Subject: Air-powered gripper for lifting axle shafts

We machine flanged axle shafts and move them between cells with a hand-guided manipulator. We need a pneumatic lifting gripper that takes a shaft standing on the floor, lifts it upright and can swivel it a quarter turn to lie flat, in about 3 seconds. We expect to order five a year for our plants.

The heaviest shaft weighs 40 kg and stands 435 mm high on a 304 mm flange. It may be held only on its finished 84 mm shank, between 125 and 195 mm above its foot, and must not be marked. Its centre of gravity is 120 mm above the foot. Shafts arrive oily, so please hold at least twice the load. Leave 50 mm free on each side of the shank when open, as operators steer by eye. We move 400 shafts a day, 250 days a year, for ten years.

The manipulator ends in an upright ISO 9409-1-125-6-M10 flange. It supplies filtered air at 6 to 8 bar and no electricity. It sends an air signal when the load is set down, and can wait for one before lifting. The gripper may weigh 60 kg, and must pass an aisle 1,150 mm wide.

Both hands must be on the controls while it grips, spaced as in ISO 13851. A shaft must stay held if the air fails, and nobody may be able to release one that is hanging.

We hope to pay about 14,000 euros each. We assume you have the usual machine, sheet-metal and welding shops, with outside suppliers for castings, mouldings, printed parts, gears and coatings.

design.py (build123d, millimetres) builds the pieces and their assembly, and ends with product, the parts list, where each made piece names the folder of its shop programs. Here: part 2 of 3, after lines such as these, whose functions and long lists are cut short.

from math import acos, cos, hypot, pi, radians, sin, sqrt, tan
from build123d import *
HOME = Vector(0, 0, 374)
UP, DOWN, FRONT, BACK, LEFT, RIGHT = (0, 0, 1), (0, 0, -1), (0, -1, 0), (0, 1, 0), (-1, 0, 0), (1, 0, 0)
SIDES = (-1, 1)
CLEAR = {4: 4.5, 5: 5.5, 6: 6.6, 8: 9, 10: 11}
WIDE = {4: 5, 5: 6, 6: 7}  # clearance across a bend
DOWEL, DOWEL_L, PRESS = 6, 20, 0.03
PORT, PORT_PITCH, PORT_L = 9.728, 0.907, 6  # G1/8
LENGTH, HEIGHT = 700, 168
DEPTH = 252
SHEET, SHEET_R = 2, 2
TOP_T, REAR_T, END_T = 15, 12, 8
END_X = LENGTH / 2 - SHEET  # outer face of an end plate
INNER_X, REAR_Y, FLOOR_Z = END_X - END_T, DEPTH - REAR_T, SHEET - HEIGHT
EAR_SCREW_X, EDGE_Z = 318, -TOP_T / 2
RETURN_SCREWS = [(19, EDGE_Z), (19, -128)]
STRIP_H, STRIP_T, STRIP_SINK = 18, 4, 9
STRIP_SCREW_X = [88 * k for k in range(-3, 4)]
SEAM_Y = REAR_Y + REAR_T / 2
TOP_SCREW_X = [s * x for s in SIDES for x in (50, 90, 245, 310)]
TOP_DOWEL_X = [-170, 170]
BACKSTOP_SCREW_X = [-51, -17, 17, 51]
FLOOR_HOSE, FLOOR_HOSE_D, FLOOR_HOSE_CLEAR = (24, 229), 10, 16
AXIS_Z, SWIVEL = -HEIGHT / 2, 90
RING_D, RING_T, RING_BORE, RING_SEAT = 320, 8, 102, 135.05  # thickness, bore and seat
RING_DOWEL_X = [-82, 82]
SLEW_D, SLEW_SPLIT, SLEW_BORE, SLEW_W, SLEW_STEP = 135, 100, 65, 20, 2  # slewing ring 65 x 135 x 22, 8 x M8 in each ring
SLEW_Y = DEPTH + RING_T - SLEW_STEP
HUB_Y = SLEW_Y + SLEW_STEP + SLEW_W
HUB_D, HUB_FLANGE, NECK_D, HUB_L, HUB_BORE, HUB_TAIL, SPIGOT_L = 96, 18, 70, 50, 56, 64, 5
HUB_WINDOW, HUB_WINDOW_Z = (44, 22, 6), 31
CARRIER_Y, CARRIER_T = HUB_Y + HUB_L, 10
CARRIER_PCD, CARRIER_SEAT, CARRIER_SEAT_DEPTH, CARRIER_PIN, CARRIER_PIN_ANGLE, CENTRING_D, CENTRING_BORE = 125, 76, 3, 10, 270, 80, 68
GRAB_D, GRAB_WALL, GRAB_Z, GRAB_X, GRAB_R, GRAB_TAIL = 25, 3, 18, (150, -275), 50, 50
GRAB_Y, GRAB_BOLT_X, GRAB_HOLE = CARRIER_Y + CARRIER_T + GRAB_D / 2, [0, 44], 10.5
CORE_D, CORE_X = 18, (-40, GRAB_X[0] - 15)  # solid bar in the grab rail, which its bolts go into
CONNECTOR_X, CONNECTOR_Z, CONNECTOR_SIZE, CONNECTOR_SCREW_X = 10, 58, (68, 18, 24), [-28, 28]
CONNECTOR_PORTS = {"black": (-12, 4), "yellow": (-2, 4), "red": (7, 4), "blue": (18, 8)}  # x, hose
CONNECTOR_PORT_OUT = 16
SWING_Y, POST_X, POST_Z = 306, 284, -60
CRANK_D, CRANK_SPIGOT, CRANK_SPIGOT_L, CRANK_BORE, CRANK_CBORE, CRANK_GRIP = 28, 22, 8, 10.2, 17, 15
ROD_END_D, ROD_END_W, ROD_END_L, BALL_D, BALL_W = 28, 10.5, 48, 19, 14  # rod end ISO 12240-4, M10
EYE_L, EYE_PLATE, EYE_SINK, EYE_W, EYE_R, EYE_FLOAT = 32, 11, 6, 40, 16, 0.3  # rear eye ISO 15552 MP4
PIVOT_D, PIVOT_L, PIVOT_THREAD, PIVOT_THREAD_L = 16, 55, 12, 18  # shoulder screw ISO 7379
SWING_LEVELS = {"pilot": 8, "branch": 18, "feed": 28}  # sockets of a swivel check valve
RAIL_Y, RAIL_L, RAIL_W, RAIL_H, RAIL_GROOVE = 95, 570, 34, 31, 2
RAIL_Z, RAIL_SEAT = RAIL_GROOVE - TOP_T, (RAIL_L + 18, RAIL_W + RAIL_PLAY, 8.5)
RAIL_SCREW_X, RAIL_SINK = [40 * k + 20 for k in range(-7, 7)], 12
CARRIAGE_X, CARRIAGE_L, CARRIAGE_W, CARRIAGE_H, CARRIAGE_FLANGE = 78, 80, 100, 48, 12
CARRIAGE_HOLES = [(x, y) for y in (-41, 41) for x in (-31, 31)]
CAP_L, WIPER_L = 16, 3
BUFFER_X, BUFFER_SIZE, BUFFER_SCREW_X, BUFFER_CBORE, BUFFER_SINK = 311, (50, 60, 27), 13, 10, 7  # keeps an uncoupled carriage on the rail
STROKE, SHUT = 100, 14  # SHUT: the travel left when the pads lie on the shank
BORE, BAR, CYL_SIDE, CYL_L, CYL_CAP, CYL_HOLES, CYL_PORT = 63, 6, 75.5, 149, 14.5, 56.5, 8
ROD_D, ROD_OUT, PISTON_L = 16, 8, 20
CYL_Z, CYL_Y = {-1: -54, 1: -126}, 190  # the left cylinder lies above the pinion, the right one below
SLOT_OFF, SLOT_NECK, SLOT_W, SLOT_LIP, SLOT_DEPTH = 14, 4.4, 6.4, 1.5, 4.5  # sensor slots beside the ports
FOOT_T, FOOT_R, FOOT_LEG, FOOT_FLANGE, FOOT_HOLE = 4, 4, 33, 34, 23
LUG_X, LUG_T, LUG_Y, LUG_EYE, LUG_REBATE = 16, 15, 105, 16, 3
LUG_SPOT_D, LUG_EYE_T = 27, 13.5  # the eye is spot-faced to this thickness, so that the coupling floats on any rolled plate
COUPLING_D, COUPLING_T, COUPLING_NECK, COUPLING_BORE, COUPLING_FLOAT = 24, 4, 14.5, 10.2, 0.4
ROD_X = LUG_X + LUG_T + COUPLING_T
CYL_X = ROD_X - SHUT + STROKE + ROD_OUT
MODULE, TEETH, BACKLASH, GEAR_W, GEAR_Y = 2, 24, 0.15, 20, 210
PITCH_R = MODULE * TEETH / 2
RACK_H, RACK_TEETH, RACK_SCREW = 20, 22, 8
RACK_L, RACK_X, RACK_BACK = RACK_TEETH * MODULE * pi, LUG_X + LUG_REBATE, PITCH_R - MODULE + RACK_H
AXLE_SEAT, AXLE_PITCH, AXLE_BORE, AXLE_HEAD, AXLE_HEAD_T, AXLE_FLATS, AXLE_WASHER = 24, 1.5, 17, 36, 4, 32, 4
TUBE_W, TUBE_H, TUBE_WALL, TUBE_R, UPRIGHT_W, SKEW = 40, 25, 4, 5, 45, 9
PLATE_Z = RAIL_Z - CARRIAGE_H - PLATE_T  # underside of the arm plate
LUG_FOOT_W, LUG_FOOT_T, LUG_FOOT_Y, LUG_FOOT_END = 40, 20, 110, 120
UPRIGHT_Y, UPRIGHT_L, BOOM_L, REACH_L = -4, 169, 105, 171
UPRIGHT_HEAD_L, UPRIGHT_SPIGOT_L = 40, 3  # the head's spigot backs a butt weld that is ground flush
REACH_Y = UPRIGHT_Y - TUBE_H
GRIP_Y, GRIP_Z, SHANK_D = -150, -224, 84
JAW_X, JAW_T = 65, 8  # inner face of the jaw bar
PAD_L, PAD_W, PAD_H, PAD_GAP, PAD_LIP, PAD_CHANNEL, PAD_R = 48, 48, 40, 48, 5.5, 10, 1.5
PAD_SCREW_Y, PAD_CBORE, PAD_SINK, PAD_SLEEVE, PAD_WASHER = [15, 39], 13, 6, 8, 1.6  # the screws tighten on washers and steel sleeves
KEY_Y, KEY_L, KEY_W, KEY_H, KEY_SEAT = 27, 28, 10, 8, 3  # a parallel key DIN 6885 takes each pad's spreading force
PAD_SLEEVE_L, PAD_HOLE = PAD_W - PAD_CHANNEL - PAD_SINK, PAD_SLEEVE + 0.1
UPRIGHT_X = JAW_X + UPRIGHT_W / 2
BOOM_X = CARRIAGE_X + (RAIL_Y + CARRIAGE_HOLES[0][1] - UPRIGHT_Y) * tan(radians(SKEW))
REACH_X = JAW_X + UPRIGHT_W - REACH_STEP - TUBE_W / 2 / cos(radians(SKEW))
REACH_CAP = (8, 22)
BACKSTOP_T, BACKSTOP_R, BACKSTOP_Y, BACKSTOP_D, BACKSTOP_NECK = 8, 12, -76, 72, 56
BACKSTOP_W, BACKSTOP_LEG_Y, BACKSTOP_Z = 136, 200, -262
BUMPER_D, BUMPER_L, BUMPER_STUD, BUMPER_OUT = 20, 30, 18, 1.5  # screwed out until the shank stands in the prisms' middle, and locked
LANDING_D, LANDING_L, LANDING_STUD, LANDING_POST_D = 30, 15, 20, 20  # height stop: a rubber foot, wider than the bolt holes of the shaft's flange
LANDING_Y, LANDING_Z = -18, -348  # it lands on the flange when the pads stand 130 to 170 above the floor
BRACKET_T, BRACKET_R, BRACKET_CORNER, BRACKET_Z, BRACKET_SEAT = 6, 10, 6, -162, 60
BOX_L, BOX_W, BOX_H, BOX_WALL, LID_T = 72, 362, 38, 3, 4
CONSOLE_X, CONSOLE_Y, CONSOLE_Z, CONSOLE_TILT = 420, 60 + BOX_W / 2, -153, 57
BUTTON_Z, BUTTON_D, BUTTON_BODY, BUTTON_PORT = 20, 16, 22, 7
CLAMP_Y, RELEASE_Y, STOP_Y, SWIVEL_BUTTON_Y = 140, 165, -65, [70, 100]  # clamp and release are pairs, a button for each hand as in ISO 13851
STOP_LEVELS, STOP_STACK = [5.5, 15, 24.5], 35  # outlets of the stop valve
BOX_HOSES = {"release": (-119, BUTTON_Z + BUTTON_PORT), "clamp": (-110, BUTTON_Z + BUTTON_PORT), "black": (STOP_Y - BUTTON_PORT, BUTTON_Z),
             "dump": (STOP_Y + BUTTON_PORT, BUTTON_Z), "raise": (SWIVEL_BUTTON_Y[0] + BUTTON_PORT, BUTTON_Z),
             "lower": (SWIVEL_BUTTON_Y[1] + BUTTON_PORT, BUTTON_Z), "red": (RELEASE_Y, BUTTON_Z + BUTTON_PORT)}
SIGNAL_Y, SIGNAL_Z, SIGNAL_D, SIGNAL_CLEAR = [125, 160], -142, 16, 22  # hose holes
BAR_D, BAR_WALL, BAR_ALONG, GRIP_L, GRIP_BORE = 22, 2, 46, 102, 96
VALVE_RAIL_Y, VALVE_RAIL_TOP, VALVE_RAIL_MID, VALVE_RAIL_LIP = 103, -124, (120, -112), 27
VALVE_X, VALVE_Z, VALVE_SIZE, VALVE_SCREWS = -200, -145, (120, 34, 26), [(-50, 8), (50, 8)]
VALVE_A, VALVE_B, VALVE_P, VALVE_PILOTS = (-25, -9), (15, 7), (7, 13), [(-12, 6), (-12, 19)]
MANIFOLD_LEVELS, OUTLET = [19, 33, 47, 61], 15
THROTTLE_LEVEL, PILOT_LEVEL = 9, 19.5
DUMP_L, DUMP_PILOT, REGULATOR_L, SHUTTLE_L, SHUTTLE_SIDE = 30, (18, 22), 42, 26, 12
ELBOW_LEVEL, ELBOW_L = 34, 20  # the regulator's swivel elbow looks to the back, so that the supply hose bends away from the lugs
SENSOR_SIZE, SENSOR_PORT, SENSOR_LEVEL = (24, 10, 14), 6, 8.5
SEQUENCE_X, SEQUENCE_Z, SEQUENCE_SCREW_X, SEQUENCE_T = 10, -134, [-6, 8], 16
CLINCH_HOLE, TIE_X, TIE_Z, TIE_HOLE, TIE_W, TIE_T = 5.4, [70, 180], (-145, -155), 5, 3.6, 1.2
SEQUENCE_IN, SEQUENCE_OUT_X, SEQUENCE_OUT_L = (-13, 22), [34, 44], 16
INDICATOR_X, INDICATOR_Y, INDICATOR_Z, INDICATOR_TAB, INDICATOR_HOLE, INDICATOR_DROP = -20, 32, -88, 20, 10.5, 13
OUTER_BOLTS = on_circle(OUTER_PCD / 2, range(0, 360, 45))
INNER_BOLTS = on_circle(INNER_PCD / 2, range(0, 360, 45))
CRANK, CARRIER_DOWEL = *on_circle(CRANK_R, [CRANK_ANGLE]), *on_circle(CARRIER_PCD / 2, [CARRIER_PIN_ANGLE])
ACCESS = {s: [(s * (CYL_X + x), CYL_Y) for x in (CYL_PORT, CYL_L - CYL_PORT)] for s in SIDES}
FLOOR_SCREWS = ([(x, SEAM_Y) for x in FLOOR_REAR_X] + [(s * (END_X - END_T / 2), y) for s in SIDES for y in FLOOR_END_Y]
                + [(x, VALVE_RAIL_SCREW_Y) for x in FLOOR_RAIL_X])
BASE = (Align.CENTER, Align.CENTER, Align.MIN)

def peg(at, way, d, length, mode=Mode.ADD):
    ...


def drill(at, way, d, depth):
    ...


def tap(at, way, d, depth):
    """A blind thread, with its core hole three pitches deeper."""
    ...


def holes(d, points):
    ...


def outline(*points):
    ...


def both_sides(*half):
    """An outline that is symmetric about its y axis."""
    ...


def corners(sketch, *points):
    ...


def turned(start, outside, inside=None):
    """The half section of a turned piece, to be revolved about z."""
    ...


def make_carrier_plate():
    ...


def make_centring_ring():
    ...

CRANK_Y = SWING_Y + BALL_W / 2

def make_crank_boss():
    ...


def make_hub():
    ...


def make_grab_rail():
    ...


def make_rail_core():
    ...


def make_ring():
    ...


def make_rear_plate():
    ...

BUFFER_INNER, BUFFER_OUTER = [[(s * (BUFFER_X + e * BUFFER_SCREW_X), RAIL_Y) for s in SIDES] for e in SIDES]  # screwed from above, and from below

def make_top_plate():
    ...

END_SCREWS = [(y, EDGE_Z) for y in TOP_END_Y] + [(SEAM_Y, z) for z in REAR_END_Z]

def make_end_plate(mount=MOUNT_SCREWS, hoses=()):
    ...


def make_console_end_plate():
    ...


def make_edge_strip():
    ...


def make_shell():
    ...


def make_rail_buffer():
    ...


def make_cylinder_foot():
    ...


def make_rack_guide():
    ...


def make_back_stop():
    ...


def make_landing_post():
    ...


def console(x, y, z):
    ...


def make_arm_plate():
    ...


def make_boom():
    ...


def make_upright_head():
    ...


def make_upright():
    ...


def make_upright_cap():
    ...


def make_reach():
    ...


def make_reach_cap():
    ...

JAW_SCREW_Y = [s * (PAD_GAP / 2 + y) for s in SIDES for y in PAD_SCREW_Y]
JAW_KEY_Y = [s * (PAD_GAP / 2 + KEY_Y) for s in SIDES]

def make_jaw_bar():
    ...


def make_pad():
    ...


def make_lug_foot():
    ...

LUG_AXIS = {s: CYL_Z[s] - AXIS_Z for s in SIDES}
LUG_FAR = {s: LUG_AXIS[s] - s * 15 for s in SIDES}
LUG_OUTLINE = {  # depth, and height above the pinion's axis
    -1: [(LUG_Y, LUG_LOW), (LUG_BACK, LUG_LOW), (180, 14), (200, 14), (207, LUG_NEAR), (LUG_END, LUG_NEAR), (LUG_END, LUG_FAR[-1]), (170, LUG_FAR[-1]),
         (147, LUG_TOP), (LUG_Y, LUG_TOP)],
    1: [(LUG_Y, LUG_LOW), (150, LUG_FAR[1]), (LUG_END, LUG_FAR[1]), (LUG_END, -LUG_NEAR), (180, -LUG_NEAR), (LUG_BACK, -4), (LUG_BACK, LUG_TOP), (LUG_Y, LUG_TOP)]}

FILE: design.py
def make_lug(side):
    inner = LUG_T if side < 0 else 0
    with BuildPart() as lug:
        with BuildSketch():
            outline(*LUG_OUTLINE[side])
            holes(LUG_EYE, [(CYL_Y, LUG_AXIS[side])])
            holes(WIDE[6], [(GEAR_Y + GEAR_W / 2, -side * (RACK_BACK - RACK_SCREW))])
        extrude(amount=LUG_T)
        with Locations((GEAR_Y, 0, inner)):
            Box(GEAR_W, 2 * abs(LUG_FAR[side]), 2 * LUG_REBATE, align=(Align.MIN, Align.CENTER, Align.CENTER), mode=Mode.SUBTRACT)  # seat of the rack, cut after welding
        drill((CYL_Y, LUG_AXIS[side], inner), (0, 0, side), LUG_SPOT_D, LUG_T - LUG_EYE_T)  # seat of the coupling's washer
    return lug.part


def make_left_lug():
    return make_lug(-1)


def make_right_lug():
    return make_lug(1)


RACK_THREAD = 16


def make_rack():
    root = RACK_H - 2.25 * MODULE
    half = lambda z: pi * MODULE / 4 + (z - RACK_H + MODULE) * tan(radians(20))
    with BuildPart() as rack:
        Box(RACK_L, GEAR_W, RACK_H, align=(Align.MIN, Align.CENTER, Align.MIN))
        with BuildSketch(Plane.XZ), Locations(*[(k * MODULE * pi, 0) for k in range(RACK_TEETH + 1)]):
            both_sides((half(root), root), (half(RACK_H), RACK_H))
        extrude(amount=GEAR_W, both=True, mode=Mode.SUBTRACT)
        tap((0, 0, RACK_SCREW), RIGHT, 6, RACK_THREAD)
    return rack.part


COUPLING_L = COUPLING_T + LUG_EYE_T + COUPLING_FLOAT
COUPLING_STEPS = [(COUPLING_D, COUPLING_T), (COUPLING_NECK, COUPLING_L - COUPLING_T)]


def make_coupling_bush():
    with BuildPart() as bush:
        revolve(turned(0, COUPLING_STEPS, [(COUPLING_BORE, COUPLING_L)]), Axis.Z)
    return bush.part


# Bought: guide, cylinders, bearings

def rail_section(play):
    w = RAIL_W / 2 + play
    with BuildSketch(Plane.YZ) as section:
        both_sides((w, 0), (w, 11), (w - 4, 15), (w - 4, 19), (w, 23), (w, RAIL_H - 2), (w - 2, RAIL_H + play))
    return section.sketch


def make_rail():
    with BuildPart() as rail:
        extrude(rail_section(0), RAIL_L / 2, both=True)
        with Locations(*[(x, 0, RAIL_H) for x in RAIL_SCREW_X]):
            CounterBoreHole(CLEAR[8] / 2, 7, RAIL_SINK)
    return rail.part


def make_carriage():
    under = CARRIAGE_H - CARRIAGE_FLANGE
    with BuildPart() as carriage:
        with BuildSketch(Plane.YZ):
            both_sides((39, 7.5), (39, under), (CARRIAGE_W / 2, under), (CARRIAGE_W / 2, CARRIAGE_H))
        extrude(amount=CARRIAGE_L / 2, both=True)
        extrude(rail_section(0.05), CARRIAGE_L, both=True, mode=Mode.SUBTRACT)
        for x, y in CARRIAGE_HOLES:
            drill((x, y, 0), UP, 14, under)
            drill((x, y, 0), UP, 10, CARRIAGE_H)
    return carriage.part


def make_carriage_end(length, width):
    with BuildPart() as end:
        with BuildSketch(Plane.YZ), Locations((0, 27)):
            RectangleRounded(width, 38, 3)
        extrude(amount=length)
        extrude(rail_section(0.3), length, both=True, mode=Mode.SUBTRACT)
        if length > WIPER_L:
            for s in SIDES:
                drill((length / 2, s * width / 2, 40), (0, -s, 0), 4, 3)  # side grease ports
                drill((length - 3, s * width / 2, 33), (0, -s, 0), 3, 3)
    return end.part


def make_grease_nipple():
    with BuildPart() as nipple:
        with BuildSketch():
            RegularPolygon(4, 6, major_radius=False)
        extrude(amount=2)
        Cylinder(2.2, 5, align=BASE)
        with Locations((0, 0, 5.3)):
            Sphere(3.2)
    return nipple.part


CYL_BOLTS = [(a * CYL_HOLES / 2, b * CYL_HOLES / 2) for a in SIDES for b in SIDES]
CYL_PORT_X = [-CYL_PORT, CYL_PORT - CYL_L]


def slot_section(plane, play):
    neck, wide, depth = SLOT_NECK / 2 - play, SLOT_W / 2 - play, SLOT_DEPTH - 2 * play
    with BuildSketch(plane) as section:
        both_sides((neck, 0), (neck, SLOT_LIP), (wide, SLOT_LIP), (wide, depth))
    return section.sketch


def make_cylinder():
    with BuildPart() as cylinder:
        with BuildSketch(Plane.YZ):
            RectangleRounded(CYL_SIDE, CYL_SIDE, 6)
        extrude(amount=-CYL_L)
        with BuildSketch(Plane.YZ.offset(-CYL_CAP)), Locations(*[(a * CYL_SIDE / 2, b * SLOT_OFF) for a in SIDES for b in SIDES]):
            Rectangle(3, 2)  # grooves of the profile
        extrude(amount=2 * CYL_CAP - CYL_L, mode=Mode.SUBTRACT)
        for s in SIDES:
            extrude(slot_section(Plane((0, s * SLOT_OFF, -CYL_SIDE / 2), BACK, RIGHT), 0), CYL_L, LEFT, mode=Mode.SUBTRACT)
        with BuildSketch(Plane.YZ.offset(-CYL_CAP), Plane.YZ.offset(CYL_CAP - CYL_L)):
            Rectangle(2 * CYL_SIDE, 2 * CYL_SIDE)
            RectangleRounded(CYL_SIDE - 1.2, CYL_SIDE - 1.2, 5.4, mode=Mode.SUBTRACT)  # seams of the end caps
        extrude(amount=0.3, both=True, mode=Mode.SUBTRACT)
        drill((-CYL_CAP, 0, 0), LEFT, BORE, STROKE + PISTON_L)
        drill((0, 0, 0), LEFT, ROD_D + 0.1, CYL_CAP)
        for y, z in CYL_BOLTS:
            drill((0, y, z), LEFT, 8, 14)
            drill((-CYL_L, y, z), RIGHT, 8, 14)
        for x, way in zip(CYL_PORT_X, (LEFT, RIGHT)):
            drill((x, 0, -CYL_SIDE / 2), UP, PORT, PORT_L + 2)
            drill((x, 0, -CYL_SIDE / 2), UP, 5, 16)
            drill((x, 0, 13 - CYL_SIDE / 2), way, 4, CYL_CAP)
    return cylinder.part


ROD_L = ROD_OUT + CYL_CAP + STROKE


def make_piston_rod():
    with BuildPart() as rod:
        peg((0, 0, 0), LEFT, ROD_D, ROD_L)
        peg((-ROD_L, 0, 0), LEFT, BORE - 0.1, PISTON_L)
        drill((0, 0, 0), LEFT, 10, 20)
    return rod.part


def make_cylinder_eye():
    with BuildPart() as eye:
        with BuildSketch(Plane.YZ.offset(EYE_L)):
            RectangleRounded(CYL_SIDE, CYL_SIDE, 6)
        extrude(amount=-EYE_PLATE)
        with BuildSketch(Plane.XZ):
            Circle(EYE_R)
            Rectangle(EYE_L, 2 * EYE_R, align=(Align.MIN, Align.CENTER))
            holes(PIVOT_D + 0.03, [(0, 0)])
        extrude(amount=EYE_W / 2, both=True)
        for y, z in CYL_BOLTS:
            drill((EYE_L, y, z), LEFT, CLEAR[8], EYE_PLATE)
            drill((EYE_L - EYE_PLATE, y, z), RIGHT, 15, EYE_SINK)
    return eye.part


def make_pivot_screw():
    with BuildPart() as screw:
        revolve(turned(-PIVOT_L - PIVOT_THREAD_L, [(PIVOT_THREAD, PIVOT_THREAD_L), (PIVOT_D - 0.03, PIVOT_L), (24, 11)]), Axis.Z)
        with BuildSketch(Plane.XY.offset(11)):
            RegularPolygon(4, 6, major_radius=False)
        extrude(amount=-6, mode=Mode.SUBTRACT)
    return screw.part


def make_rod_end():
    with BuildPart() as end:
        Cylinder(ROD_END_D / 2, ROD_END_W)
        peg((0, 0, 0), RIGHT, 10, ROD_END_L)
        Sphere(BALL_D / 2 + 0.03, mode=Mode.SUBTRACT)
    return end.part


def make_rod_end_ball():
    with BuildPart() as ball:
        Sphere(BALL_D / 2)
        Cylinder(BALL_D, BALL_W, mode=Mode.INTERSECT)
        Hole(5.02)
    return ball.part


def make_slewing_outer_ring():
    with BuildPart() as ring:
        revolve(turned(0, [(SLEW_D, SLEW_W)], [(SLEW_SPLIT + 0.1, SLEW_W)]), Axis.Z)
        with Locations(*OUTER_BOLTS):
            Hole(4)
    return ring.part


def make_slewing_inner_ring():
    with BuildPart() as ring:
        revolve(turned(0, [(SLEW_SPLIT, SLEW_W)], [(SLEW_BORE, SLEW_W)]), Axis.Z)
        with Locations(*INNER_BOLTS):
            Hole(CLEAR[8] / 2)
    return ring.part


def make_washer(bore, outside, thick):
    with BuildPart() as washer:
        Cylinder(outside / 2, thick, align=BASE)
        Hole(bore / 2)
    return washer.part


# Bought: pneumatics

def outlet(at, way, hose, length=OUTLET):
    """A push-in socket for a hose of that diameter."""
    peg(at, way, hose + 5, length)
    drill(Vector(at) + Vector(way) * length, -Vector(way), hose, 5)
    drill(at, way, hose - 2, length)


def make_hose_connector():
    with BuildPart() as connector:
        Box(*CONNECTOR_SIZE, align=BASE)
        for x, d in CONNECTOR_PORTS.values():
            for s in SIDES:
                drill((x, s * CONNECTOR_SIZE[1] / 2, CONNECTOR_PORT_OUT), (0, -s, 0), d, 5)
                drill((x, 0, CONNECTOR_PORT_OUT), (0, s, 0), d - 2, CONNECTOR_SIZE[1] / 2)
        for x in CONNECTOR_SCREW_X:
            drill((x, 0, 0), UP, CLEAR[4], CONNECTOR_SIZE[2])
    return connector.part


def make_check_valve(*signals):
    """A banjo fitting with a 6 mm hose, and 4 mm signal ports that point the given ways."""
    top = PILOT_LEVEL + 6
    with BuildPart() as valve:
        peg((0, 0, 0), DOWN, PORT, PORT_L)
        peg((0, 0, 0), UP, 14, top)
        drill((0, 0, top), DOWN, 6, 2)  # throttle screw; on the rod sides with the manual release in its middle
        for way in signals:
            outlet(Vector(0, 0, PILOT_LEVEL) + Vector(way) * 5, way, 4, OUTLET - 5)
        outlet((0, 0, THROTTLE_LEVEL), RIGHT, 6)
        drill((0, 0, -PORT_L), UP, 4, PORT_L + THROTTLE_LEVEL + 2)
    return valve.part


def make_swivel_check_valve():
    top = SWING_LEVELS["feed"] + 6
    with BuildPart() as valve:
        peg((0, 0, 0), DOWN, PORT, PORT_L)
        peg((0, 0, 0), UP, 14, top)
        peg((0, 0, top), UP, 6, 4)  # throttle screw
        outlet((5, 0, SWING_LEVELS["pilot"]), RIGHT, 4, OUTLET - 5)
        for level in ("branch", "feed"):
            outlet((0, 0, SWING_LEVELS[level]), RIGHT, 4)
        drill((0, 0, -PORT_L), UP, 4, PORT_L + top - 4)
    return valve.part


def make_position_sensor():
    with BuildPart() as sensor:
        Box(*SENSOR_SIZE, align=BASE)
        extrude(slot_section(Plane((0, 0, 0), FRONT, RIGHT), 0.1), SENSOR_SIZE[0] / 2, both=True)
        Hole(1.5)  # for its set screw
        for s in SIDES:
            outlet((s * SENSOR_PORT, 0, SENSOR_LEVEL), BACK, 4, OUTLET - 4)
    return sensor.part


MANIFOLD_OUTLETS = list(zip(MANIFOLD_LEVELS, (FRONT, RIGHT, RIGHT, FRONT), (4, 4, 6, 6)))


def make_distributor():
    with BuildPart() as distributor:
        peg((0, 0, 0), DOWN, PORT, PORT_L)
        peg((0, 0, 0), UP, 14, MANIFOLD_LEVELS[-1] + 9)
        for level, way, d in MANIFOLD_OUTLETS:
            outlet((0, 0, level), way, d)
        drill((0, 0, -PORT_L), UP, 5, PORT_L + MANIFOLD_LEVELS[-1] + 2)
    return distributor.part


def make_main_valve():
    length, height, thick = VALVE_SIZE
    with BuildPart() as valve:
        Box(length, height, thick, align=BASE)
        for x, z in (VALVE_A, VALVE_B):
            drill((x, -z, thick), DOWN, PORT, PORT_L + 2)
        drill((length / 2, -VALVE_P[0], VALVE_P[1]), LEFT, PORT, PORT_L + 2)
        release, clamp = [(length / 2, -z, y) for z, y in VALVE_PILOTS]
        outlet(release, RIGHT, 4, 8)
        drill(clamp, LEFT, 5, 6)
        for s in SIDES:
            peg((-length / 2, s * 8, thick / 2), LEFT, 12, 18)  # silencers
        for x, z in VALVE_SCREWS:
            drill((x, -z, 0), UP, CLEAR[4], thick)
    return valve.part


def make_dump_valve():
    out, along = DUMP_PILOT
    with BuildPart() as valve:
        peg((0, 0, 0), DOWN, PORT, PORT_L)
        peg((0, 0, 0), UP, 22, DUMP_L)
        peg((0, 0, along), BACK, 8, 22)  # silencer
        peg((0, 0, along), RIGHT, 10, out + 5)
        outlet((out, 0, along), UP, 4, 12)
        drill((0, 0, DUMP_L), DOWN, PORT, PORT_L + 2)
        drill((0, 0, -PORT_L), UP, 5, PORT_L + DUMP_L)
    return valve.part


def make_pressure_regulator():
    with BuildPart() as regulator:
        peg((0, 0, 0), DOWN, PORT, PORT_L)
        with BuildSketch():
            RegularPolygon(8.5, 6, major_radius=False)
        extrude(amount=REGULATOR_L - 12)
        peg((0, 0, 0), UP, 14, REGULATOR_L)
        outlet((0, 0, ELBOW_LEVEL), RIGHT, 8, ELBOW_L)
        drill((0, 0, -PORT_L), UP, 5, PORT_L + ELBOW_LEVEL + 2)
    return regulator.part


def make_shuttle_valve():
    with BuildPart() as valve:
        peg((0, 0, 0), DOWN, 5, 4)
        peg((0, 0, 0), UP, 10, SHUTTLE_L - 7)
        outlet((0, 0, SHUTTLE_SIDE), RIGHT, 4, 12)
        outlet((0, 0, 0), UP, 4, SHUTTLE_L)
    return valve.part


CAP_THREAD, CAP_STUD = 6, 7


def make_sequence_valve():
    mid = SEQUENCE_T / 2
    with BuildPart() as valve:
        Box(24, 16, SEQUENCE_T, align=BASE)
        peg((0, 0, mid), RIGHT, 12, 26)
        peg((-12, 0, mid), LEFT, CAP_THREAD, CAP_STUD)  # setting spindle
        peg((0, 0, mid), RIGHT, 10, SEQUENCE_OUT_X[-1] + 5)
        for x in SEQUENCE_OUT_X:
            outlet((x, 0, mid), BACK, 4, SEQUENCE_OUT_L)
        peg((1, 0, mid), BACK, 10, SEQUENCE_IN[1] + 5)
        outlet((1, SEQUENCE_IN[1], mid), LEFT, 4, 1 - SEQUENCE_IN[0])
        for x in SEQUENCE_SCREW_X:
            drill((x, 0, 0), UP, CLEAR[4], SEQUENCE_T)
    return valve.part


def make_dome_cap(d, length):
    with BuildPart() as cap:
        Cylinder(d / 2, length, align=BASE)
        fillet(cap.edges().group_by(Axis.Z)[-1], 2)
        drill((0, 0, 0), UP, CAP_THREAD, CAP_STUD + 1)
    return cap.part


INDICATOR_L = 33


def make_pressure_indicator():
    with BuildPart() as indicator:
        peg((0, 0, 0), DOWN, PORT, PORT_L + SHEET)
        with BuildSketch():
            RegularPolygon(6, 6, major_radius=False)
        extrude(amount=4)
        peg((0, 0, 0), UP, 8, INDICATOR_L)
        peg((0, 0, INDICATOR_L), DOWN, 11, 14)
        peg((0, 0, INDICATOR_L), UP, CAP_THREAD, CAP_STUD)
    return indicator.part


def make_indicator_elbow():
    with BuildPart() as elbow:
        peg((0, 0, 0), UP, 14, INDICATOR_DROP + 5)
        drill((0, 0, 0), UP, PORT, PORT_L + 1)
        for way in (LEFT, RIGHT):
            outlet((0, 0, INDICATOR_DROP), way, 4)
    return elbow.part


def make_button_valve(stack=False):
    """The inlet is on the +x side; a stack gives the outlet four sockets."""
    with BuildPart() as valve:
        Box(24, 24, BUTTON_BODY, align=(Align.CENTER, Align.CENTER, Align.MAX))
        peg((0, 0, 0), UP, BUTTON_D, BOX_WALL + 4)
        for s in SIDES:
            outlet((s * BUTTON_PORT, 0, -BUTTON_BODY), DOWN, 4, STOP_STACK if stack and s < 0 else 6)
        for level in STOP_LEVELS * stack:
            peg((-BUTTON_PORT, 0, -BUTTON_BODY - level), LEFT, 8, 12)
            drill((-BUTTON_PORT - 12, 0, -BUTTON_BODY - level), RIGHT, 4, 5)
    return valve.part


def make_stop_valve():
    return make_button_valve(stack=True)


def make_stop_button():
    with BuildPart() as button:
        revolve(turned(0, [(22, 6), (14, 5), (30, 7)]), Axis.Z)
        drill((0, 0, 0), UP, BUTTON_D, 5)
    return button.part


def make_button():
    with BuildPart() as button:
        Cylinder(11, 5, align=BASE)
        Cylinder(9, 7, align=BASE)
        drill((0, 0, 0), UP, BUTTON_D, 5)
    return button.part


# Bought: fittings and fasteners

def make_grip():
    bore = 0.97 * BAR_D / 2  # stretched onto the bar
    with BuildPart() as grip:
        with BuildSketch(Plane.XZ) as half:
            outline((bore, 0), (23.5, 0), (23.5, 4), (14.5, 9), (14.5, GRIP_L - 8), (16.5, GRIP_L - 6), (16.5, GRIP_L), (0, GRIP_L), (0, GRIP_BORE), (bore, GRIP_BORE))
            fillet(corners(half, (14.5, 9)), 8)
            fillet(corners(half, (23.5, 4), (16.5, GRIP_L)), 2)
            with Locations(*[(14.5, z) for z in (40, 68)]):
                Rectangle(1.2, 1.2, mode=Mode.SUBTRACT)
        revolve(axis=Axis.Z)
        with BuildSketch(Plane.XY.offset(18)), PolarLocations(14.5, 6, 30):
            Rectangle(1, 1.2)  # lengthwise grooves
        extrude(amount=GRIP_L - 30, mode=Mode.SUBTRACT)
    return grip.part


def make_tube_plug(d, wall):
    with BuildPart() as plug:
        Cylinder(d / 2, 4, align=BASE)
        fillet(plug.edges().group_by(Axis.Z)[-1], 2)
        peg((0, 0, 0), DOWN, d - 2 * wall - 3, 12)
        for z in (-4, -7, -10):
            peg((0, 0, z), DOWN, d - 2 * wall + 0.5, 0.8)  # ribs that fold back in the tube
    return plug.part


def make_bumper():
    with BuildPart() as bumper:
        Cylinder(BUMPER_D / 2, BUMPER_L, align=BASE)
        fillet(bumper.edges().group_by(Axis.Z)[-1], 3)
        peg((0, 0, 0), DOWN, 6, BUMPER_STUD)
    return bumper.part


def make_landing_foot():
    with BuildPart() as foot:
        Cylinder(LANDING_D / 2, LANDING_L, align=BASE)
        fillet(foot.edges().group_by(Axis.Z)[-1], 1)
        peg((0, 0, 0), DOWN, 8, LANDING_STUD)
    return foot.part


def make_grommet(hole, wall):
    with BuildPart() as grommet:
        revolve(turned(-2, [(hole + 4, 2), (hole, wall), (hole + 1.5, 2)], [(hole - 4, wall + 4)]), Axis.Z)
    return grommet.part


def make_hose_bush():
    with BuildPart() as bush:
        revolve(turned(-1.5, [(AXLE_BORE + 3, 1.5), (AXLE_BORE + 0.08, 8)], [(AXLE_BORE - 3, 9.5)]), Axis.Z)
    return bush.part


def make_hub_grommet():
    with BuildPart() as grommet:
        with BuildSketch(Plane.XZ), Locations((0, HUB_WINDOW_Z)):
            RectangleRounded(*HUB_WINDOW)
            RectangleRounded(HUB_WINDOW[0] - 4, HUB_WINDOW[1] - 4, HUB_WINDOW[2] - 2, mode=Mode.SUBTRACT)
        extrude(amount=NECK_D)
        Cylinder(NECK_D / 2 + 1, HUB_L, align=BASE, mode=Mode.INTERSECT)
        Cylinder(HUB_BORE / 2 - 1, HUB_L, align=BASE, mode=Mode.SUBTRACT)
    return grommet.part


def make_hose_tie():
    top, low = TIE_Z
    with BuildPart() as tie:
        with BuildSketch(Plane.YZ):
            bundle = outline((-SHEET, top), (-SHEET, low), (1.5, low), (1.5, low - 5), (34, low - 5), (36, low + 3), (36, top))
            offset(amount=TIE_T)
            add(bundle, mode=Mode.SUBTRACT)
        extrude(amount=TIE_W / 2, both=True)
    return tie.part


def make_clinch_nut():
    with BuildPart() as nut:
        peg((0, 0, 0), UP, 7.9, 2)
        peg((0, 0, 0), DOWN, CLINCH_HOLE, 0.9)
        Hole(2)
    return nut.part


HEADS = {  # diameter, height, key
    "ISO4762": {4: (7, 4, 3), 5: (8.5, 5, 4), 6: (10, 6, 5), 8: (13, 8, 6), 10: (16, 10, 8)},
    "ISO7380": {4: (7.6, 2.2, 2.5), 5: (9.5, 2.75, 3), 6: (10.5, 3.3, 4), 8: (14, 4.4, 5)},
    "ISO10642": {4: (8.96, 0, 2.5)},
    "TAPPING": {2.9: (5.5, 2.4, 2), 4.2: (8, 3.5, 3)}}


def make_screw(name):
    kind, size = name.split()
    d, length = map(float, size.lstrip("M").split("x"))
    with BuildPart() as screw:
        peg((0, 0, 0), DOWN, d, length)
        if kind == "ISO4017":
            with BuildSketch():
                RegularPolygon(0.8 * d, 6, major_radius=False)
            extrude(amount=0.64 * d)
        else:
            head, high, key = HEADS[kind][d]
            if kind == "ISO10642":
                Cone(d / 2, head / 2, (head - d) / 2, align=(Align.CENTER, Align.CENTER, Align.MAX))
            else:
                Cylinder(head / 2, high, align=BASE)
                fillet(screw.edges().group_by(Axis.Z)[-1], high * (0.1 if kind == "ISO4762" else 0.8 - 0.3 * (kind == "TAPPING")))
            with BuildSketch(Plane.XY.offset(high)):
                RegularPolygon(key / 2, 6, major_radius=False)
            extrude(amount=-0.4 * d, mode=Mode.SUBTRACT)
    return screw.part


def make_set_screw(d, length):
    with BuildPart() as screw:
        peg((0, 0, 0), DOWN, d, length)
        with BuildSketch():
            RegularPolygon(d / 4, 6, major_radius=False)
        extrude(amount=-2, mode=Mode.SUBTRACT)
    return screw.part


def make_nut(d, flats, high):
    with BuildPart() as nut:
        with BuildSketch():
            RegularPolygon(flats / 2, 6, major_radius=False)
            holes(d, [(0, 0)])
        extrude(amount=high)
    return nut.part


def make_dowel(d):
    with BuildPart() as dowel:
        revolve(turned(0, [(d, DOWEL_L)]), Axis.Z)
    return dowel.part


def make_key():
    with BuildPart() as key:
        with BuildSketch():
            SlotOverall(KEY_L, KEY_W - 0.02)
        extrude(amount=KEY_H)
    return key.part


# The work

SHAFT_FLANGE_D, SHAFT_FLANGE_T, SHAFT_PCD, SHAFT_TURN = 304, 26, 260, 21
SHAFT_CONTOUR = [(117, 0), (91, 17), (89, 19), (89, 33), (87, 35), (64, 35), (61, 38), (61, 52), (57, 57), (52, 58), (47.5, 63), (47.5, 90),
                 (SHANK_D / 2, 99), (SHANK_D / 2, 170), (38, 280), (38.5, 283), (38.5, 311), (37, 311), (37, 313), (38.2, 313), (38.2, 323), (37.5, 324),
                 (37.5, 394), (36, 397), (33.5, 397), (33.5, 409)]


def make_axle_shaft():
    with BuildPart() as shaft:
        with BuildSketch(Plane.XZ):
            outline((0, 2), (80, 2), (108, -SHAFT_FLANGE_T), (SHAFT_FLANGE_D / 2, -SHAFT_FLANGE_T), (SHAFT_FLANGE_D / 2, -1), (SHAFT_FLANGE_D / 2 - 1, 0),
                    *SHAFT_CONTOUR, (0, SHAFT_CONTOUR[-1][1]))
        revolve(axis=Axis.Z)
        with PolarLocations(SHAFT_PCD / 2, 8):
            Hole(10)
        with BuildSketch(Plane.XY.offset(330)), PolarLocations(36.5, 34):
            Trapezoid(5.5, 5, 70, rotation=90)  # spline
        extrude(amount=70, mode=Mode.SUBTRACT)
    return shaft.part


# Places

def put(at, z=UP, x=None):
    """A place in the housing, with the piece's z and x axes."""
    return Location(Plane(HOME + Vector(at), x or (BACK if tuple(z) in (LEFT, RIGHT) else RIGHT), z))


def world(*at):
    return [round(v, 3) for v in HOME + Vector(*at)]


def across(s):
    return (s, 0, 0)


SWING_LINE = Vector(CRANK[0] - POST_X, 0, AXIS_Z + CRANK[1] - POST_Z)
SWING = Plane((POST_X, SWING_Y, POST_Z), SWING_LINE, SWING_LINE.cross(Vector(FRONT)))  # from the post toward the crank; y looks to the front
SWING_FACE = EYE_L + CYL_L


def swing(x, y, z):
    return tuple(SWING.from_local_coords((x, y, z)))


def heading(plane, way):
    return tuple(plane.from_local_coords(way) - plane.origin)


def on(plane, at, z=UP, x=RIGHT):
    """A place on the console or along the swivel cylinder."""
    return put(plane.from_local_coords(at), heading(plane, z), heading(plane, x))


def cylinder_port(s, end, level=0):
    """The left cylinder's ports look down, the right one's up. End 0 is the rod side."""
    return (*ACCESS[s][end], CYL_Z[s] + s * (CYL_SIDE / 2 + level))


SENSOR = (-ROD_X - ROD_L - PISTON_L / 2, CYL_Y - SLOT_OFF, CYL_Z[-1] - CYL_SIDE / 2)  # under the left piston's magnet when the pads lie on the shank


def valve_port(port, level=0):
    return (VALVE_X + port[0], VALVE_RAIL_Y + VALVE_SIZE[2] + level, VALVE_Z + port[1])


def valve_end(port, out=0):
    return (VALVE_X + VALVE_SIZE[0] / 2 + out, VALVE_RAIL_Y + port[1], VALVE_Z + port[0])


def mouth(at, way, length=OUTLET):
    """Where a hose ends in its socket."""
    return tuple(Vector(at) + Vector(way) * (length - 4))


def hose(d, colour, *head, carrier=(), barrel=()):
    """A hose along straight runs, bent at a little over three diameters. It may begin on the carrier or on the swivel cylinder's barrel."""
    points = [Vector(p) for p in (*carrier, *barrel, *head)]
    body = ["carrier"] * len(carrier) + ["barrel"] * len(barrel) + ["head"] * len(head)
    runs = [(b - a).normalized() for a, b in zip(points, points[1:])]
    through = [[body[0], world(*points[0]), list(runs[0])]]
    for k, (before, after) in enumerate(zip(runs, runs[1:]), 1):
        back = 3.1 * d * tan(radians(before.get_angle(after)) / 2)
        through += [[body[k], world(*(points[k] + way * along)), list(way)] for way, along in ((before, -back), (after, back))]
    return {"d": d, "finish": f"{colour} plastic", "through": through + [[body[-1], world(*points[-1]), list(runs[-1])]]}


BUNDLE = {"blue": (0, 2.7), "black": (-4, -2.7), "yellow": (0, -4.7), "red": (4, -2.7)}  # in the pinion's axle, where the hoses twist as the head swivels
BUNDLE_Y, BUNDLE_R, BUNDLE_SLANT, BUNDLE_BEND, BUNDLE_D = 204, 30, 37, 80, 13.6  # from the axle they bend down to the left, clear of both lugs, and are tied together
BUNDLE_TIE = Plane(Plane((0, BUNDLE_Y, AXIS_Z), RIGHT, FRONT).location
                   * Rot(Z=BUNDLE_SLANT) * Pos(X=-BUNDLE_R) * Rot(Y=-BUNDLE_BEND) * Pos(X=BUNDLE_R) * Rot(Z=-BUNDLE_SLANT))
LANES = {"pilot B": (110, -149), "pilot A": (117, -149), "open": (126, -149), "close": (135, -149),
         "release": (109, -157), "clamp": (122, -157), "black": (128, -157), "dump": (134, -157)}  # in the ties behind the valve rail

def hoses():
    out = CARRIER_Y - CONNECTOR_PORT_OUT
    socket = lambda colour: (CONNECTOR_X + CONNECTOR_PORTS[colour][0], out, CONNECTOR_Z - CONNECTOR_SIZE[1] / 2 + 4)
    drop = lambda colour, z: (*socket(colour)[:2], z)
    axle = lambda colour, y: (BUNDLE[colour][0], y, AXIS_Z + BUNDLE[colour][1])
    lead = BUNDLE_R * tan(radians(BUNDLE_BEND / 4))
    tied = lambda colour, run: [axle(colour, BUNDLE_Y - lead), *[BUNDLE_TIE.from_local_coords((*BUNDLE[colour], along)) for along in (-lead, run)]]
    lane = lambda name, x: (x, *LANES[name])
    at_x = lambda x, point: (x, *point[1:])
    at_y = lambda y, point: (point[0], y, point[2])
    at_z = lambda z, point: (*point[:2], z)

    a, b = [[mouth(valve_port(port, level), way) for level, way in zip(MANIFOLD_LEVELS, (UP, RIGHT, RIGHT, UP))] for port in (VALVE_A, VALVE_B)]
    ways = {(-1, 0): LEFT, (-1, 1): RIGHT, (1, 0): RIGHT, (1, 1): RIGHT}
    feed, pilot = [{port: mouth(cylinder_port(*port, level), way) for port, way in ways.items()} for level in (THROTTLE_LEVEL, PILOT_LEVEL)]
    supply = mouth(valve_end(VALVE_P, DUMP_L + ELBOW_LEVEL), BACK, ELBOW_L)
    dump = mouth(valve_end((VALVE_P[0], VALVE_P[1] + DUMP_PILOT[0]), DUMP_PILOT[1]), RIGHT, 12)
    release, clamp = [mouth(valve_end(port), RIGHT, length) for port, length in zip(VALVE_PILOTS, (8, SHUTTLE_L))]
    hold = mouth(valve_end(VALVE_PILOTS[1], SHUTTLE_SIDE), BACK, 12)
    decay = mouth(cylinder_port(-1, 0, PILOT_LEVEL), FRONT)
    sensor_out, sensor_in = [mouth(Vector(SENSOR) + (s * SENSOR_PORT, 0, -SENSOR_LEVEL), FRONT, OUTLET - 4) for s in SIDES]
    front = VALVE_RAIL_Y - SHEET - SEQUENCE_T / 2
    sense = (SEQUENCE_X + SEQUENCE_IN[0] + 4, front, SEQUENCE_Z + SEQUENCE_IN[1])
    enable, gripped = [mouth((SEQUENCE_X + x, front, SEQUENCE_Z), UP, SEQUENCE_OUT_L) for x in SEQUENCE_OUT_X]
    shown_out, shown_in = [mouth((INDICATOR_X, INDICATOR_Y, INDICATOR_Z - SHEET - INDICATOR_DROP), way) for way in (LEFT, RIGHT)]

    base = BOX_L - BOX_WALL - BUTTON_BODY
    upper, lower = BUTTON_Z + BUTTON_PORT, BUTTON_Z - BUTTON_PORT
    button = lambda y, z, x: [console(base - 2, y, z), console(x, y, z)]
    stack = [[console(base - level, y, BUTTON_Z) for y in (STOP_Y + BUTTON_PORT + 8, STOP_Y + 40)] for level in STOP_LEVELS]
    box = lambda name, x: console(x, *BOX_HOSES[name])
    inward = lambda name, y: [box(name, -16), (END_X + 18, y, SIGNAL_Z), (INNER_X - 10, y, SIGNAL_Z), lane(name, 290)]
    round_end = lambda name, x, y, z, port: [lane(name, 215), (x, LANES[name][0] + 5, z), (x, y, z + 5), (x, y, port[2])]  # up the right cylinder's far end
    swing_port = lambda end, level, y: [swing(SWING_FACE + CYL_PORT_X[end], along, -CYL_SIDE / 2 - SWING_LEVELS[level]) for along in (OUTLET - 4, y)]
    return [
        hose(8, "blue", *tied("blue", 20), at_y(161, supply), supply,
             carrier=[socket("blue"), drop("blue", 42), (40, out - 6, 5), (0, out - 7, -40), axle("blue", out - 7)]),  # supply
        hose(4, "black", *tied("black", 26), (-38, 185, -163), (0, 134, -163), lane("black", 20), *inward("black", SIGNAL_Y[1] - 3)[::-1], box("black", base - 2),
             carrier=[socket("black"), drop("black", 46), (6, out, 28), (6, out, 10), (-10, out, -25), (-9, out, -86), axle("black", 285)]),  # control air to the stop button
        hose(4, "red", *tied("red", 12), (-26, 180, -153), (*FLOOR_HOSE, -153), (*FLOOR_HOSE, -213), (150, FLOOR_HOSE[1], -213), (230, 290, -178),
             (320, CONSOLE_Y + RELEASE_Y, -179), box("red", -49), box("red", base - 2),
             carrier=[socket("red"), drop("red", 42), (28, out + 2, 0), (10, out + 2, -40), (9, out + 2, -86), axle("red", 285)]),  # load set down
        hose(4, "yellow", *tied("yellow", 22), (-30, 150, -126), (-6, 112, -106), (0, front, -101), at_z(-103, enable), enable,
             carrier=[socket("yellow"), drop("yellow", 42), (21, out + 2, 10), (0, out + 3, -40), axle("yellow", out + 3)]),  # gripped, to the carrier
        hose(6, "blue", a[3], at_z(feed[-1, 1][2], a[3]), feed[-1, 1]),  # close, left
        hose(6, "black", a[2], at_x(-60, a[2]), lane("close", 45), *round_end("close", 306, CYL_Y, -143, feed[1, 1]), feed[1, 1]),  # close, right
        hose(6, "blue", b[3], at_z(feed[-1, 0][2], b[3]), feed[-1, 0]),  # open, left
        hose(6, "black", b[2], at_x(-100, b[2]), (-50, 163, -144), lane("open", 30), *round_end("open", 300, 177, -132, feed[1, 0]),
             (245, 177, feed[1, 0][2]), at_x(200, feed[1, 0]), feed[1, 0]),  # open, right
        hose(4, "blue", a[0], at_z(-118, a[0]), at_x(-170, pilot[-1, 0]), pilot[-1, 0]),  # pilot of the left rod side, and air for its sensor
        hose(4, "blue", a[1], at_x(-70, a[1]), lane("pilot A", 15), *round_end("pilot A", 294, 170, -122, pilot[1, 0]),
             (245, 170, pilot[1, 0][2]), at_x(200, pilot[1, 0]), pilot[1, 0]),  # pilot of the right rod side
        hose(4, "red", b[0], at_z(-108, b[0]), at_x(-245, pilot[-1, 1]), pilot[-1, 1]),  # pilot of the left clamping side
        hose(4, "black", b[1], at_x(-110, b[1]), (-65, 148, -148), lane("pilot B", 5), *round_end("pilot B", 314, CYL_Y, -128, pilot[1, 1]), pilot[1, 1]),  # pilot of the right clamping side
        hose(4, "blue", decay, at_y(152, decay), at_y(152, sensor_in), sensor_in),  # jaws at rest
        hose(4, "blue", sensor_out, at_y(156, sensor_out), (sensor_out[0], 135, -120), (sensor_out[0], front, -120), (-110, front, -120), at_x(-80, sense), sense),  # and at the shank's size
        hose(4, "blue", gripped, at_z(shown_in[2], gripped), at_x(gripped[0], shown_in), shown_in),  # gripped, to the indicator
        hose(4, "blue", shown_out, at_x(hold[0], shown_out), (hold[0], front, -110), (hold[0], 146, -110), at_y(146, hold), hold),  # and on to hold the main valve
        hose(4, "black", box("dump", base - STOP_STACK + 4), *inward("dump", SIGNAL_Y[1] + 3), lane("dump", -65), at_x(-95, dump), dump),  # stop button to dump valve
        hose(4, "black", *stack[0], console(28, 20, BUTTON_Z), *button(SWIVEL_BUTTON_Y[0] - BUTTON_PORT, BUTTON_Z, 28)[::-1]),  # to the swivel buttons
        hose(4, "black", *stack[1], console(21, 20, upper), console(21, 65, upper + 2), *button(SWIVEL_BUTTON_Y[1] - BUTTON_PORT, BUTTON_Z, 21)[::-1]),
        hose(4, "black", *stack[2], console(15, 20, upper), *button(CLAMP_Y, upper, 15)[::-1]),  # to the rear clamp button
        hose(4, "black", *button(CLAMP_Y, lower, 28), *button(-CLAMP_Y, lower, 28)[::-1]),  # on to the front one
        hose(4, "black", *button(-CLAMP_Y, upper, 28), box("clamp", 28), *inward("clamp", SIGNAL_Y[0] + 3), clamp),  # clamp signal
        hose(4, "red", *button(RELEASE_Y, lower, 22), *button(-RELEASE_Y, lower, 22)[::-1]),  # rear release button to the front one
        hose(4, "black", *button(-RELEASE_Y, upper, 20), box("release", 20), *inward("release", SIGNAL_Y[0] - 3), release),  # release signal
        hose(4, "black", (345, 285, -140), box("raise", -22), box("raise", base - 2), barrel=swing_port(1, "feed", 28)),  # swivel up
        hose(4, "black", (300, 272, -155), (345, 330, -165), box("lower", -30), box("lower", base - 2), barrel=swing_port(0, "feed", 35)),  # swivel down
        *[hose(4, "blue", barrel=swing_port(end, "branch", y) + swing_port(1 - end, "pilot", y)[::-1]) for end, y in ((0, 28), (1, 35))]]  # each feed opens the other check valve


if __name__ == "__main__":
    SCREWS = {"Hub screw": "ISO7380 M8x35", "Ring screw": "ISO4762 M8x35", "Grab rail bolt": "ISO4017 M10x30", "Post screw": "ISO7380 M8x20",
              "Eye screw": "ISO4762 M8x16", "Crank screw": "ISO4762 M10x40",
              "Connector screw": "ISO4762 M4x30", "Top screw": "ISO4762 M5x25", "End screw": "ISO7380 M5x20", "Strip screw": "ISO10642 M4x14",
              "Shell screw": "ISO4762 M5x8", "Floor screw": "ISO7380 M4x10", "Rail screw": "ISO4762 M8x30", "Buffer screw": "ISO4762 M5x30",
              "Foot screw": "ISO4762 M8x14", "Cylinder screw": "ISO4762 M8x16", "Guide screw": "ISO4762 M5x40", "Arm screw": "ISO4762 M10x20",
              "Lug screw": "ISO4762 M10x40", "Coupling screw": "ISO4762 M10x40", "Rack screw": "ISO7380 M6x25", "Pad screw": "ISO7380 M6x40",
              "Back stop screw": "ISO4762 M6x20", "Landing screw": "ISO4762 M8x20", "Mount screw": "ISO4762 M6x14", "Valve rail screw": "ISO4762 M5x8", "Valve screw": "ISO4762 M4x35",
              "Sequence valve screw": "ISO4762 M4x25", "Box screw": "TAPPING 4.2x16", "Lid screw": "TAPPING 2.9x9.5"}
    screw = {name: make_screw(size) for name, size in SCREWS.items()}
    dowel, rail_buffer, foot, rack_guide, hose_bush = make_dowel(DOWEL), make_rail_buffer(), make_cylinder_foot(), make_rack_guide(), make_hose_bush()
    arm_plate, boom, reach, reach_cap = make_arm_plate(), make_boom(), make_reach(), make_reach_cap()
    upright_head, upright, upright_cap = make_upright_head(), make_upright(), make_upright_cap()
    jaw_bar, pad, key, lug_foot, rack, coupling = make_jaw_bar(), make_pad(), make_key(), make_lug_foot(), make_rack(), make_coupling_bush()
    carriage, end_cap, wiper, nipple = make_carriage(), make_carriage_end(CAP_L, 74), make_carriage_end(WIPER_L, 70), make_grease_nipple()
    cylinder, rod, piloted, swivel_check, distributor = make_cylinder(), make_piston_rod(), make_check_valve(RIGHT), make_swivel_check_valve(), make_distributor()
    washer, rail_washer, pad_washer = make_washer(10.5, COUPLING_D + 1, COUPLING_T), make_washer(10.5, 20, 2), make_washer(6.4, 12, PAD_WASHER)
    lock_nut, rail_plug, grip, button_valve, button = make_nut(4, 7, 5), make_tube_plug(GRAB_D, GRAB_WALL), make_grip(), make_button_valve(), make_button()
    grommet, tie, clinch_nut, pad_sleeve = make_grommet(SIGNAL_D, BRACKET_T), make_hose_tie(), make_clinch_nut(), make_washer(6.2, PAD_SLEEVE, PAD_SLEEVE_L)
    skew_sin, skew_cos, ring_back, flange_y = sin(radians(SKEW)), cos(radians(SKEW)), DEPTH + RING_T, CARRIER_Y + CARRIER_T
    crank = lambda y: (CRANK[0], y, AXIS_Z + CRANK[1])
    reach_end = REACH_Y - REACH_L * skew_cos
    phase = (RACK_X % (MODULE * pi)) / PITCH_R  # the pinion's teeth stand in the racks' gaps
    assembly = Compound(children=[
        put((0, flange_y, AXIS_Z), FRONT) * make_carrier_plate(),  # Carrier plate-1
        put((0, flange_y - CARRIER_SEAT_DEPTH, AXIS_Z), BACK) * make_centring_ring(),  # Centring ring-1
        put((CARRIER_DOWEL[0], CARRIER_Y, AXIS_Z + CARRIER_DOWEL[1]), BACK) * make_dowel(CARRIER_PIN),  # Flange dowel-1
        put(crank(CRANK_Y), BACK) * make_crank_boss(),  # Crank boss-1
        put(crank(CRANK_Y + CRANK_GRIP), BACK) * screw["Crank screw"],  # Crank screw-1
        put(crank(CRANK_Y - BALL_W), FRONT) * make_nut(10, 16, 8.4),  # Crank nut-1
        put((0, HUB_Y, AXIS_Z), BACK) * make_hub(),  # Hub-1
        put((0, HUB_Y, AXIS_Z), BACK) * make_hub_grommet(),  # Hub grommet-1
        put((0, HUB_Y, AXIS_Z), FRONT) * make_slewing_inner_ring(),  # Slewing inner ring-1
        put((0, SLEW_Y, AXIS_Z), BACK) * make_slewing_outer_ring(),  # Slewing outer ring-1
        *[put((x, HUB_Y - SLEW_W, AXIS_Z + z), FRONT) * screw["Hub screw"] for x, z in INNER_BOLTS],  # Hub screw
        put((0, GRAB_Y, GRAB_Z)) * make_grab_rail(),  # Grab rail-1
        put((GRAB_X[0], GRAB_Y, GRAB_Z), RIGHT) * rail_plug,  # Grab rail plug-1
        put((GRAB_X[1] - GRAB_R, GRAB_Y + GRAB_R + GRAB_TAIL, GRAB_Z), BACK) * rail_plug,  # Grab rail plug-2
        *[put((x, CARRIER_Y, GRAB_Z), FRONT) * rail_washer for x in GRAB_BOLT_X],  # Grab rail washer
        *[put((x, CARRIER_Y - 2, GRAB_Z), FRONT) * screw["Grab rail bolt"] for x in GRAB_BOLT_X],  # Grab rail bolt
        put((0, GRAB_Y - GRAB_D / 2 + GRAB_WALL + CORE_D / 2, GRAB_Z)) * make_rail_core(),  # Rail core-1
        put((CONNECTOR_X, CARRIER_Y, CONNECTOR_Z), FRONT) * make_hose_connector(),  # Hose connector-1
        *[put((CONNECTOR_X + x, CARRIER_Y - CONNECTOR_SIZE[2], CONNECTOR_Z), FRONT) * screw["Connector screw"] for x in CONNECTOR_SCREW_X],  # Connector screw

        put((0, ring_back, AXIS_Z), FRONT) * make_ring(),  # Ring-1
        *[put((x, ring_back, AXIS_Z), FRONT) * dowel for x in RING_DOWEL_X],  # Ring dowel
        put((0, DEPTH, 0), FRONT) * make_rear_plate(),  # Rear plate-1
        *[put((x, REAR_Y, AXIS_Z + z), FRONT) * screw["Ring screw"] for x, z in OUTER_BOLTS],  # Ring screw
        put((0, 0, -TOP_T)) * make_top_plate(),  # Top plate-1
        *[put((x, SEAM_Y, -TOP_T - DOWEL_L / 2 + 1)) * dowel for x in TOP_DOWEL_X],  # Top dowel
        *[put((x, SEAM_Y, 0)) * screw["Top screw"] for x in TOP_SCREW_X],  # Top screw
        put((-END_X, 0, 0), RIGHT) * make_end_plate(),  # End plate-1
        put((INNER_X, 0, 0), RIGHT) * make_console_end_plate(),  # Console end plate-1
        *[put((s * END_X, y, z), across(s)) * screw["End screw"] for s in SIDES for y, z in END_SCREWS],  # End screw
        put((0, STRIP_T, 0), FRONT) * make_edge_strip(),  # Edge strip-1
        *[put((x, 0, EDGE_Z), FRONT) * screw["Strip screw"] for x in STRIP_SCREW_X],  # Strip screw
        put((0, 0, 0)) * make_shell(),  # Shell-1
        *[put((s * EAR_SCREW_X, 0, EDGE_Z), FRONT) * screw["Shell screw"] for s in SIDES],  # Shell screw
        *[put((s * LENGTH / 2, y, z), across(s)) * screw["Shell screw"] for s in SIDES for y, z in RETURN_SCREWS],  # Shell screw
        *[put((x, y, -HEIGHT), DOWN) * screw["Floor screw"] for x, y in FLOOR_SCREWS],  # Floor screw
        put((*FLOOR_HOSE, -HEIGHT)) * make_grommet(FLOOR_HOSE_D, SHEET),  # Grommet-1
        put((0, 0, BACKSTOP_Z)) * make_back_stop(),  # Back stop-1
        *[put((x, SEAM_Y, -HEIGHT - BACKSTOP_T), DOWN) * screw["Back stop screw"] for x in BACKSTOP_SCREW_X],  # Back stop screw
        put((0, BACKSTOP_Y - BUMPER_OUT, GRIP_Z), FRONT) * make_bumper(),  # Bumper-1
        put((0, BACKSTOP_Y + BACKSTOP_T, GRIP_Z), BACK) * make_nut(6, 10, 5.2),  # Bumper nut-1
        put((0, LANDING_Y, BACKSTOP_Z), DOWN) * make_landing_post(),  # Landing post-1
        put((0, LANDING_Y, BACKSTOP_Z + BACKSTOP_T)) * screw["Landing screw"],  # Landing screw-1
        put((0, LANDING_Y, LANDING_Z + LANDING_L), DOWN) * make_landing_foot(),  # Landing foot-1

        put((0, RAIL_Y, RAIL_Z), DOWN) * make_rail(),  # Rail-1
        *[put((x, RAIL_Y, RAIL_Z - RAIL_H + RAIL_SINK), DOWN) * screw["Rail screw"] for x in RAIL_SCREW_X],  # Rail screw
        *[put((s * BUFFER_X, RAIL_Y, -TOP_T), DOWN, across(s)) * rail_buffer for s in SIDES],  # Rail buffer
        *[put((x, y, -TOP_T - BUFFER_SIZE[2] + BUFFER_SINK), DOWN) * screw["Buffer screw"] for x, y in BUFFER_OUTER],  # Buffer screw
        *[put((x, y, 0)) * screw["Buffer screw"] for x, y in BUFFER_INNER],  # Buffer screw
        *[put((s * CARRIAGE_X, RAIL_Y, RAIL_Z), DOWN) * carriage for s in SIDES],  # Carriage
        *[put((s * CARRIAGE_X + e * CARRIAGE_L / 2, RAIL_Y, RAIL_Z), DOWN, across(e)) * end_cap for s in SIDES for e in SIDES],  # Carriage end cap
        *[put((s * CARRIAGE_X + e * (CARRIAGE_L / 2 + CAP_L), RAIL_Y, RAIL_Z), DOWN, across(e)) * wiper for s in SIDES for e in SIDES],  # Carriage wiper
        *[put((s * CARRIAGE_X - CARRIAGE_L / 2 - CAP_L - WIPER_L, RAIL_Y, RAIL_Z - 39), LEFT) * nipple for s in SIDES],  # Grease nipple
        *[put((s * CARRIAGE_X, RAIL_Y, PLATE_Z)) * arm_plate for s in SIDES],  # Arm plate
        *[put((s * BOOM_X, UPRIGHT_Y, PLATE_Z - TUBE_H / 2), (0, 0, s), (-s * skew_sin, skew_cos, 0)) * boom for s in SIDES],  # Boom
        *[put((s * UPRIGHT_X, UPRIGHT_Y - TUBE_H / 2, PLATE_Z), DOWN) * upright_head for s in SIDES],  # Upright head
        *[put((s * UPRIGHT_X, UPRIGHT_Y - TUBE_H / 2, PLATE_Z - UPRIGHT_HEAD_L), DOWN) * upright for s in SIDES],  # Upright
        *[put((s * UPRIGHT_X, UPRIGHT_Y - TUBE_H / 2, PLATE_Z - UPRIGHT_L)) * upright_cap for s in SIDES],  # Upright cap
        *[put((s * REACH_X, REACH_Y, GRIP_Z), (0, 0, s), (-s * skew_sin, -skew_cos, 0)) * reach for s in SIDES],  # Reach
        *[put((s * (JAW_X + JAW_T + REACH_CAP[0] / 2), reach_end, GRIP_Z), FRONT) * reach_cap for s in SIDES],  # Reach cap
        *[put((s * JAW_X, GRIP_Y, GRIP_Z), across(s)) * jaw_bar for s in SIDES],  # Jaw bar
        *[put((s * JAW_X, GRIP_Y + e * PAD_GAP / 2, GRIP_Z), across(-s), (0, 0, s * e)) * pad for s in SIDES for e in SIDES],  # Pad
        *[put((s * JAW_X, GRIP_Y + y, GRIP_Z), across(-s)) * pad_sleeve for s in SIDES for y in JAW_SCREW_Y],  # Pad sleeve
        *[put((s * (JAW_X + KEY_SEAT), GRIP_Y + y, GRIP_Z), across(-s), UP) * key for s in SIDES for y in JAW_KEY_Y],  # Pad key
        *[put((s * (JAW_X - PAD_SLEEVE_L), GRIP_Y + y, GRIP_Z), across(-s)) * pad_washer for s in SIDES for y in JAW_SCREW_Y],  # Pad washer
        *[put((s * (JAW_X - PAD_SLEEVE_L - PAD_WASHER), GRIP_Y + y, GRIP_Z), across(-s)) * screw["Pad screw"] for s in SIDES for y in JAW_SCREW_Y],  # Pad screw
        *[put((s * CARRIAGE_X + x, RAIL_Y + y, PLATE_Z), DOWN) * screw["Arm screw"] for s in SIDES for x, y in CARRIAGE_HOLES[:2]],  # Arm screw
        *[put((s * (LUG_X + LUG_T), LUG_FOOT_Y + LUG_FOOT_W / 2, PLATE_Z - LUG_FOOT_T * (s > 0)), (0, 0, s), across(s)) * lug_foot for s in SIDES],  # Lug foot
        put((-LUG_X - LUG_T, 0, AXIS_Z), RIGHT) * make_left_lug(),  # Left lug-1
        put((LUG_X, 0, AXIS_Z), RIGHT) * make_right_lug(),  # Right lug-1
        *[put((s * CARRIAGE_X + x, RAIL_Y + y, PLATE_Z - LUG_FOOT_T), DOWN) * screw["Lug screw"] for s in SIDES for x, y in CARRIAGE_HOLES[2:]],  # Lug screw
        *[put((s * RACK_X, GEAR_Y + GEAR_W / 2, AXIS_Z - s * RACK_BACK), (0, 0, s), across(-s)) * rack for s in SIDES],  # Rack
        *[put((s * (LUG_X + LUG_T), GEAR_Y + GEAR_W / 2, AXIS_Z - s * (RACK_BACK - RACK_SCREW)), across(s)) * screw["Rack screw"] for s in SIDES],  # Rack screw
        *[put((s * ROD_X, CYL_Y, CYL_Z[s]), across(-s)) * coupling for s in SIDES],  # Coupling bush
        *[put((s * (ROD_X - COUPLING_L), CYL_Y, CYL_Z[s]), across(-s)) * washer for s in SIDES],  # Coupling washer
        *[put((s * (ROD_X - COUPLING_L - COUPLING_T), CYL_Y, CYL_Z[s]), across(-s)) * screw["Coupling screw"] for s in SIDES],  # Coupling screw
        *[put((s * CYL_X, CYL_Y, CYL_Z[s]), (0, 0, -s), across(-s)) * cylinder for s in SIDES],  # Cylinder
        *[put((s * ROD_X, CYL_Y, CYL_Z[s]), UP, across(-s)) * rod for s in SIDES],  # Piston rod
        *[put((s * x, REAR_Y, CYL_Z[s]), FRONT, across(s * e)) * foot for s in SIDES for x, e in ((CYL_X, -1), (CYL_X + CYL_L, 1))],  # Cylinder foot
        *[put((s * (x + e * FOOT_T), CYL_Y + CYL_HOLES / 2, CYL_Z[s] + k * CYL_HOLES / 2), across(s * e)) * screw["Cylinder screw"]
          for s in SIDES for x, e in ((CYL_X, -1), (CYL_X + CYL_L, 1)) for k in SIDES],  # Cylinder screw
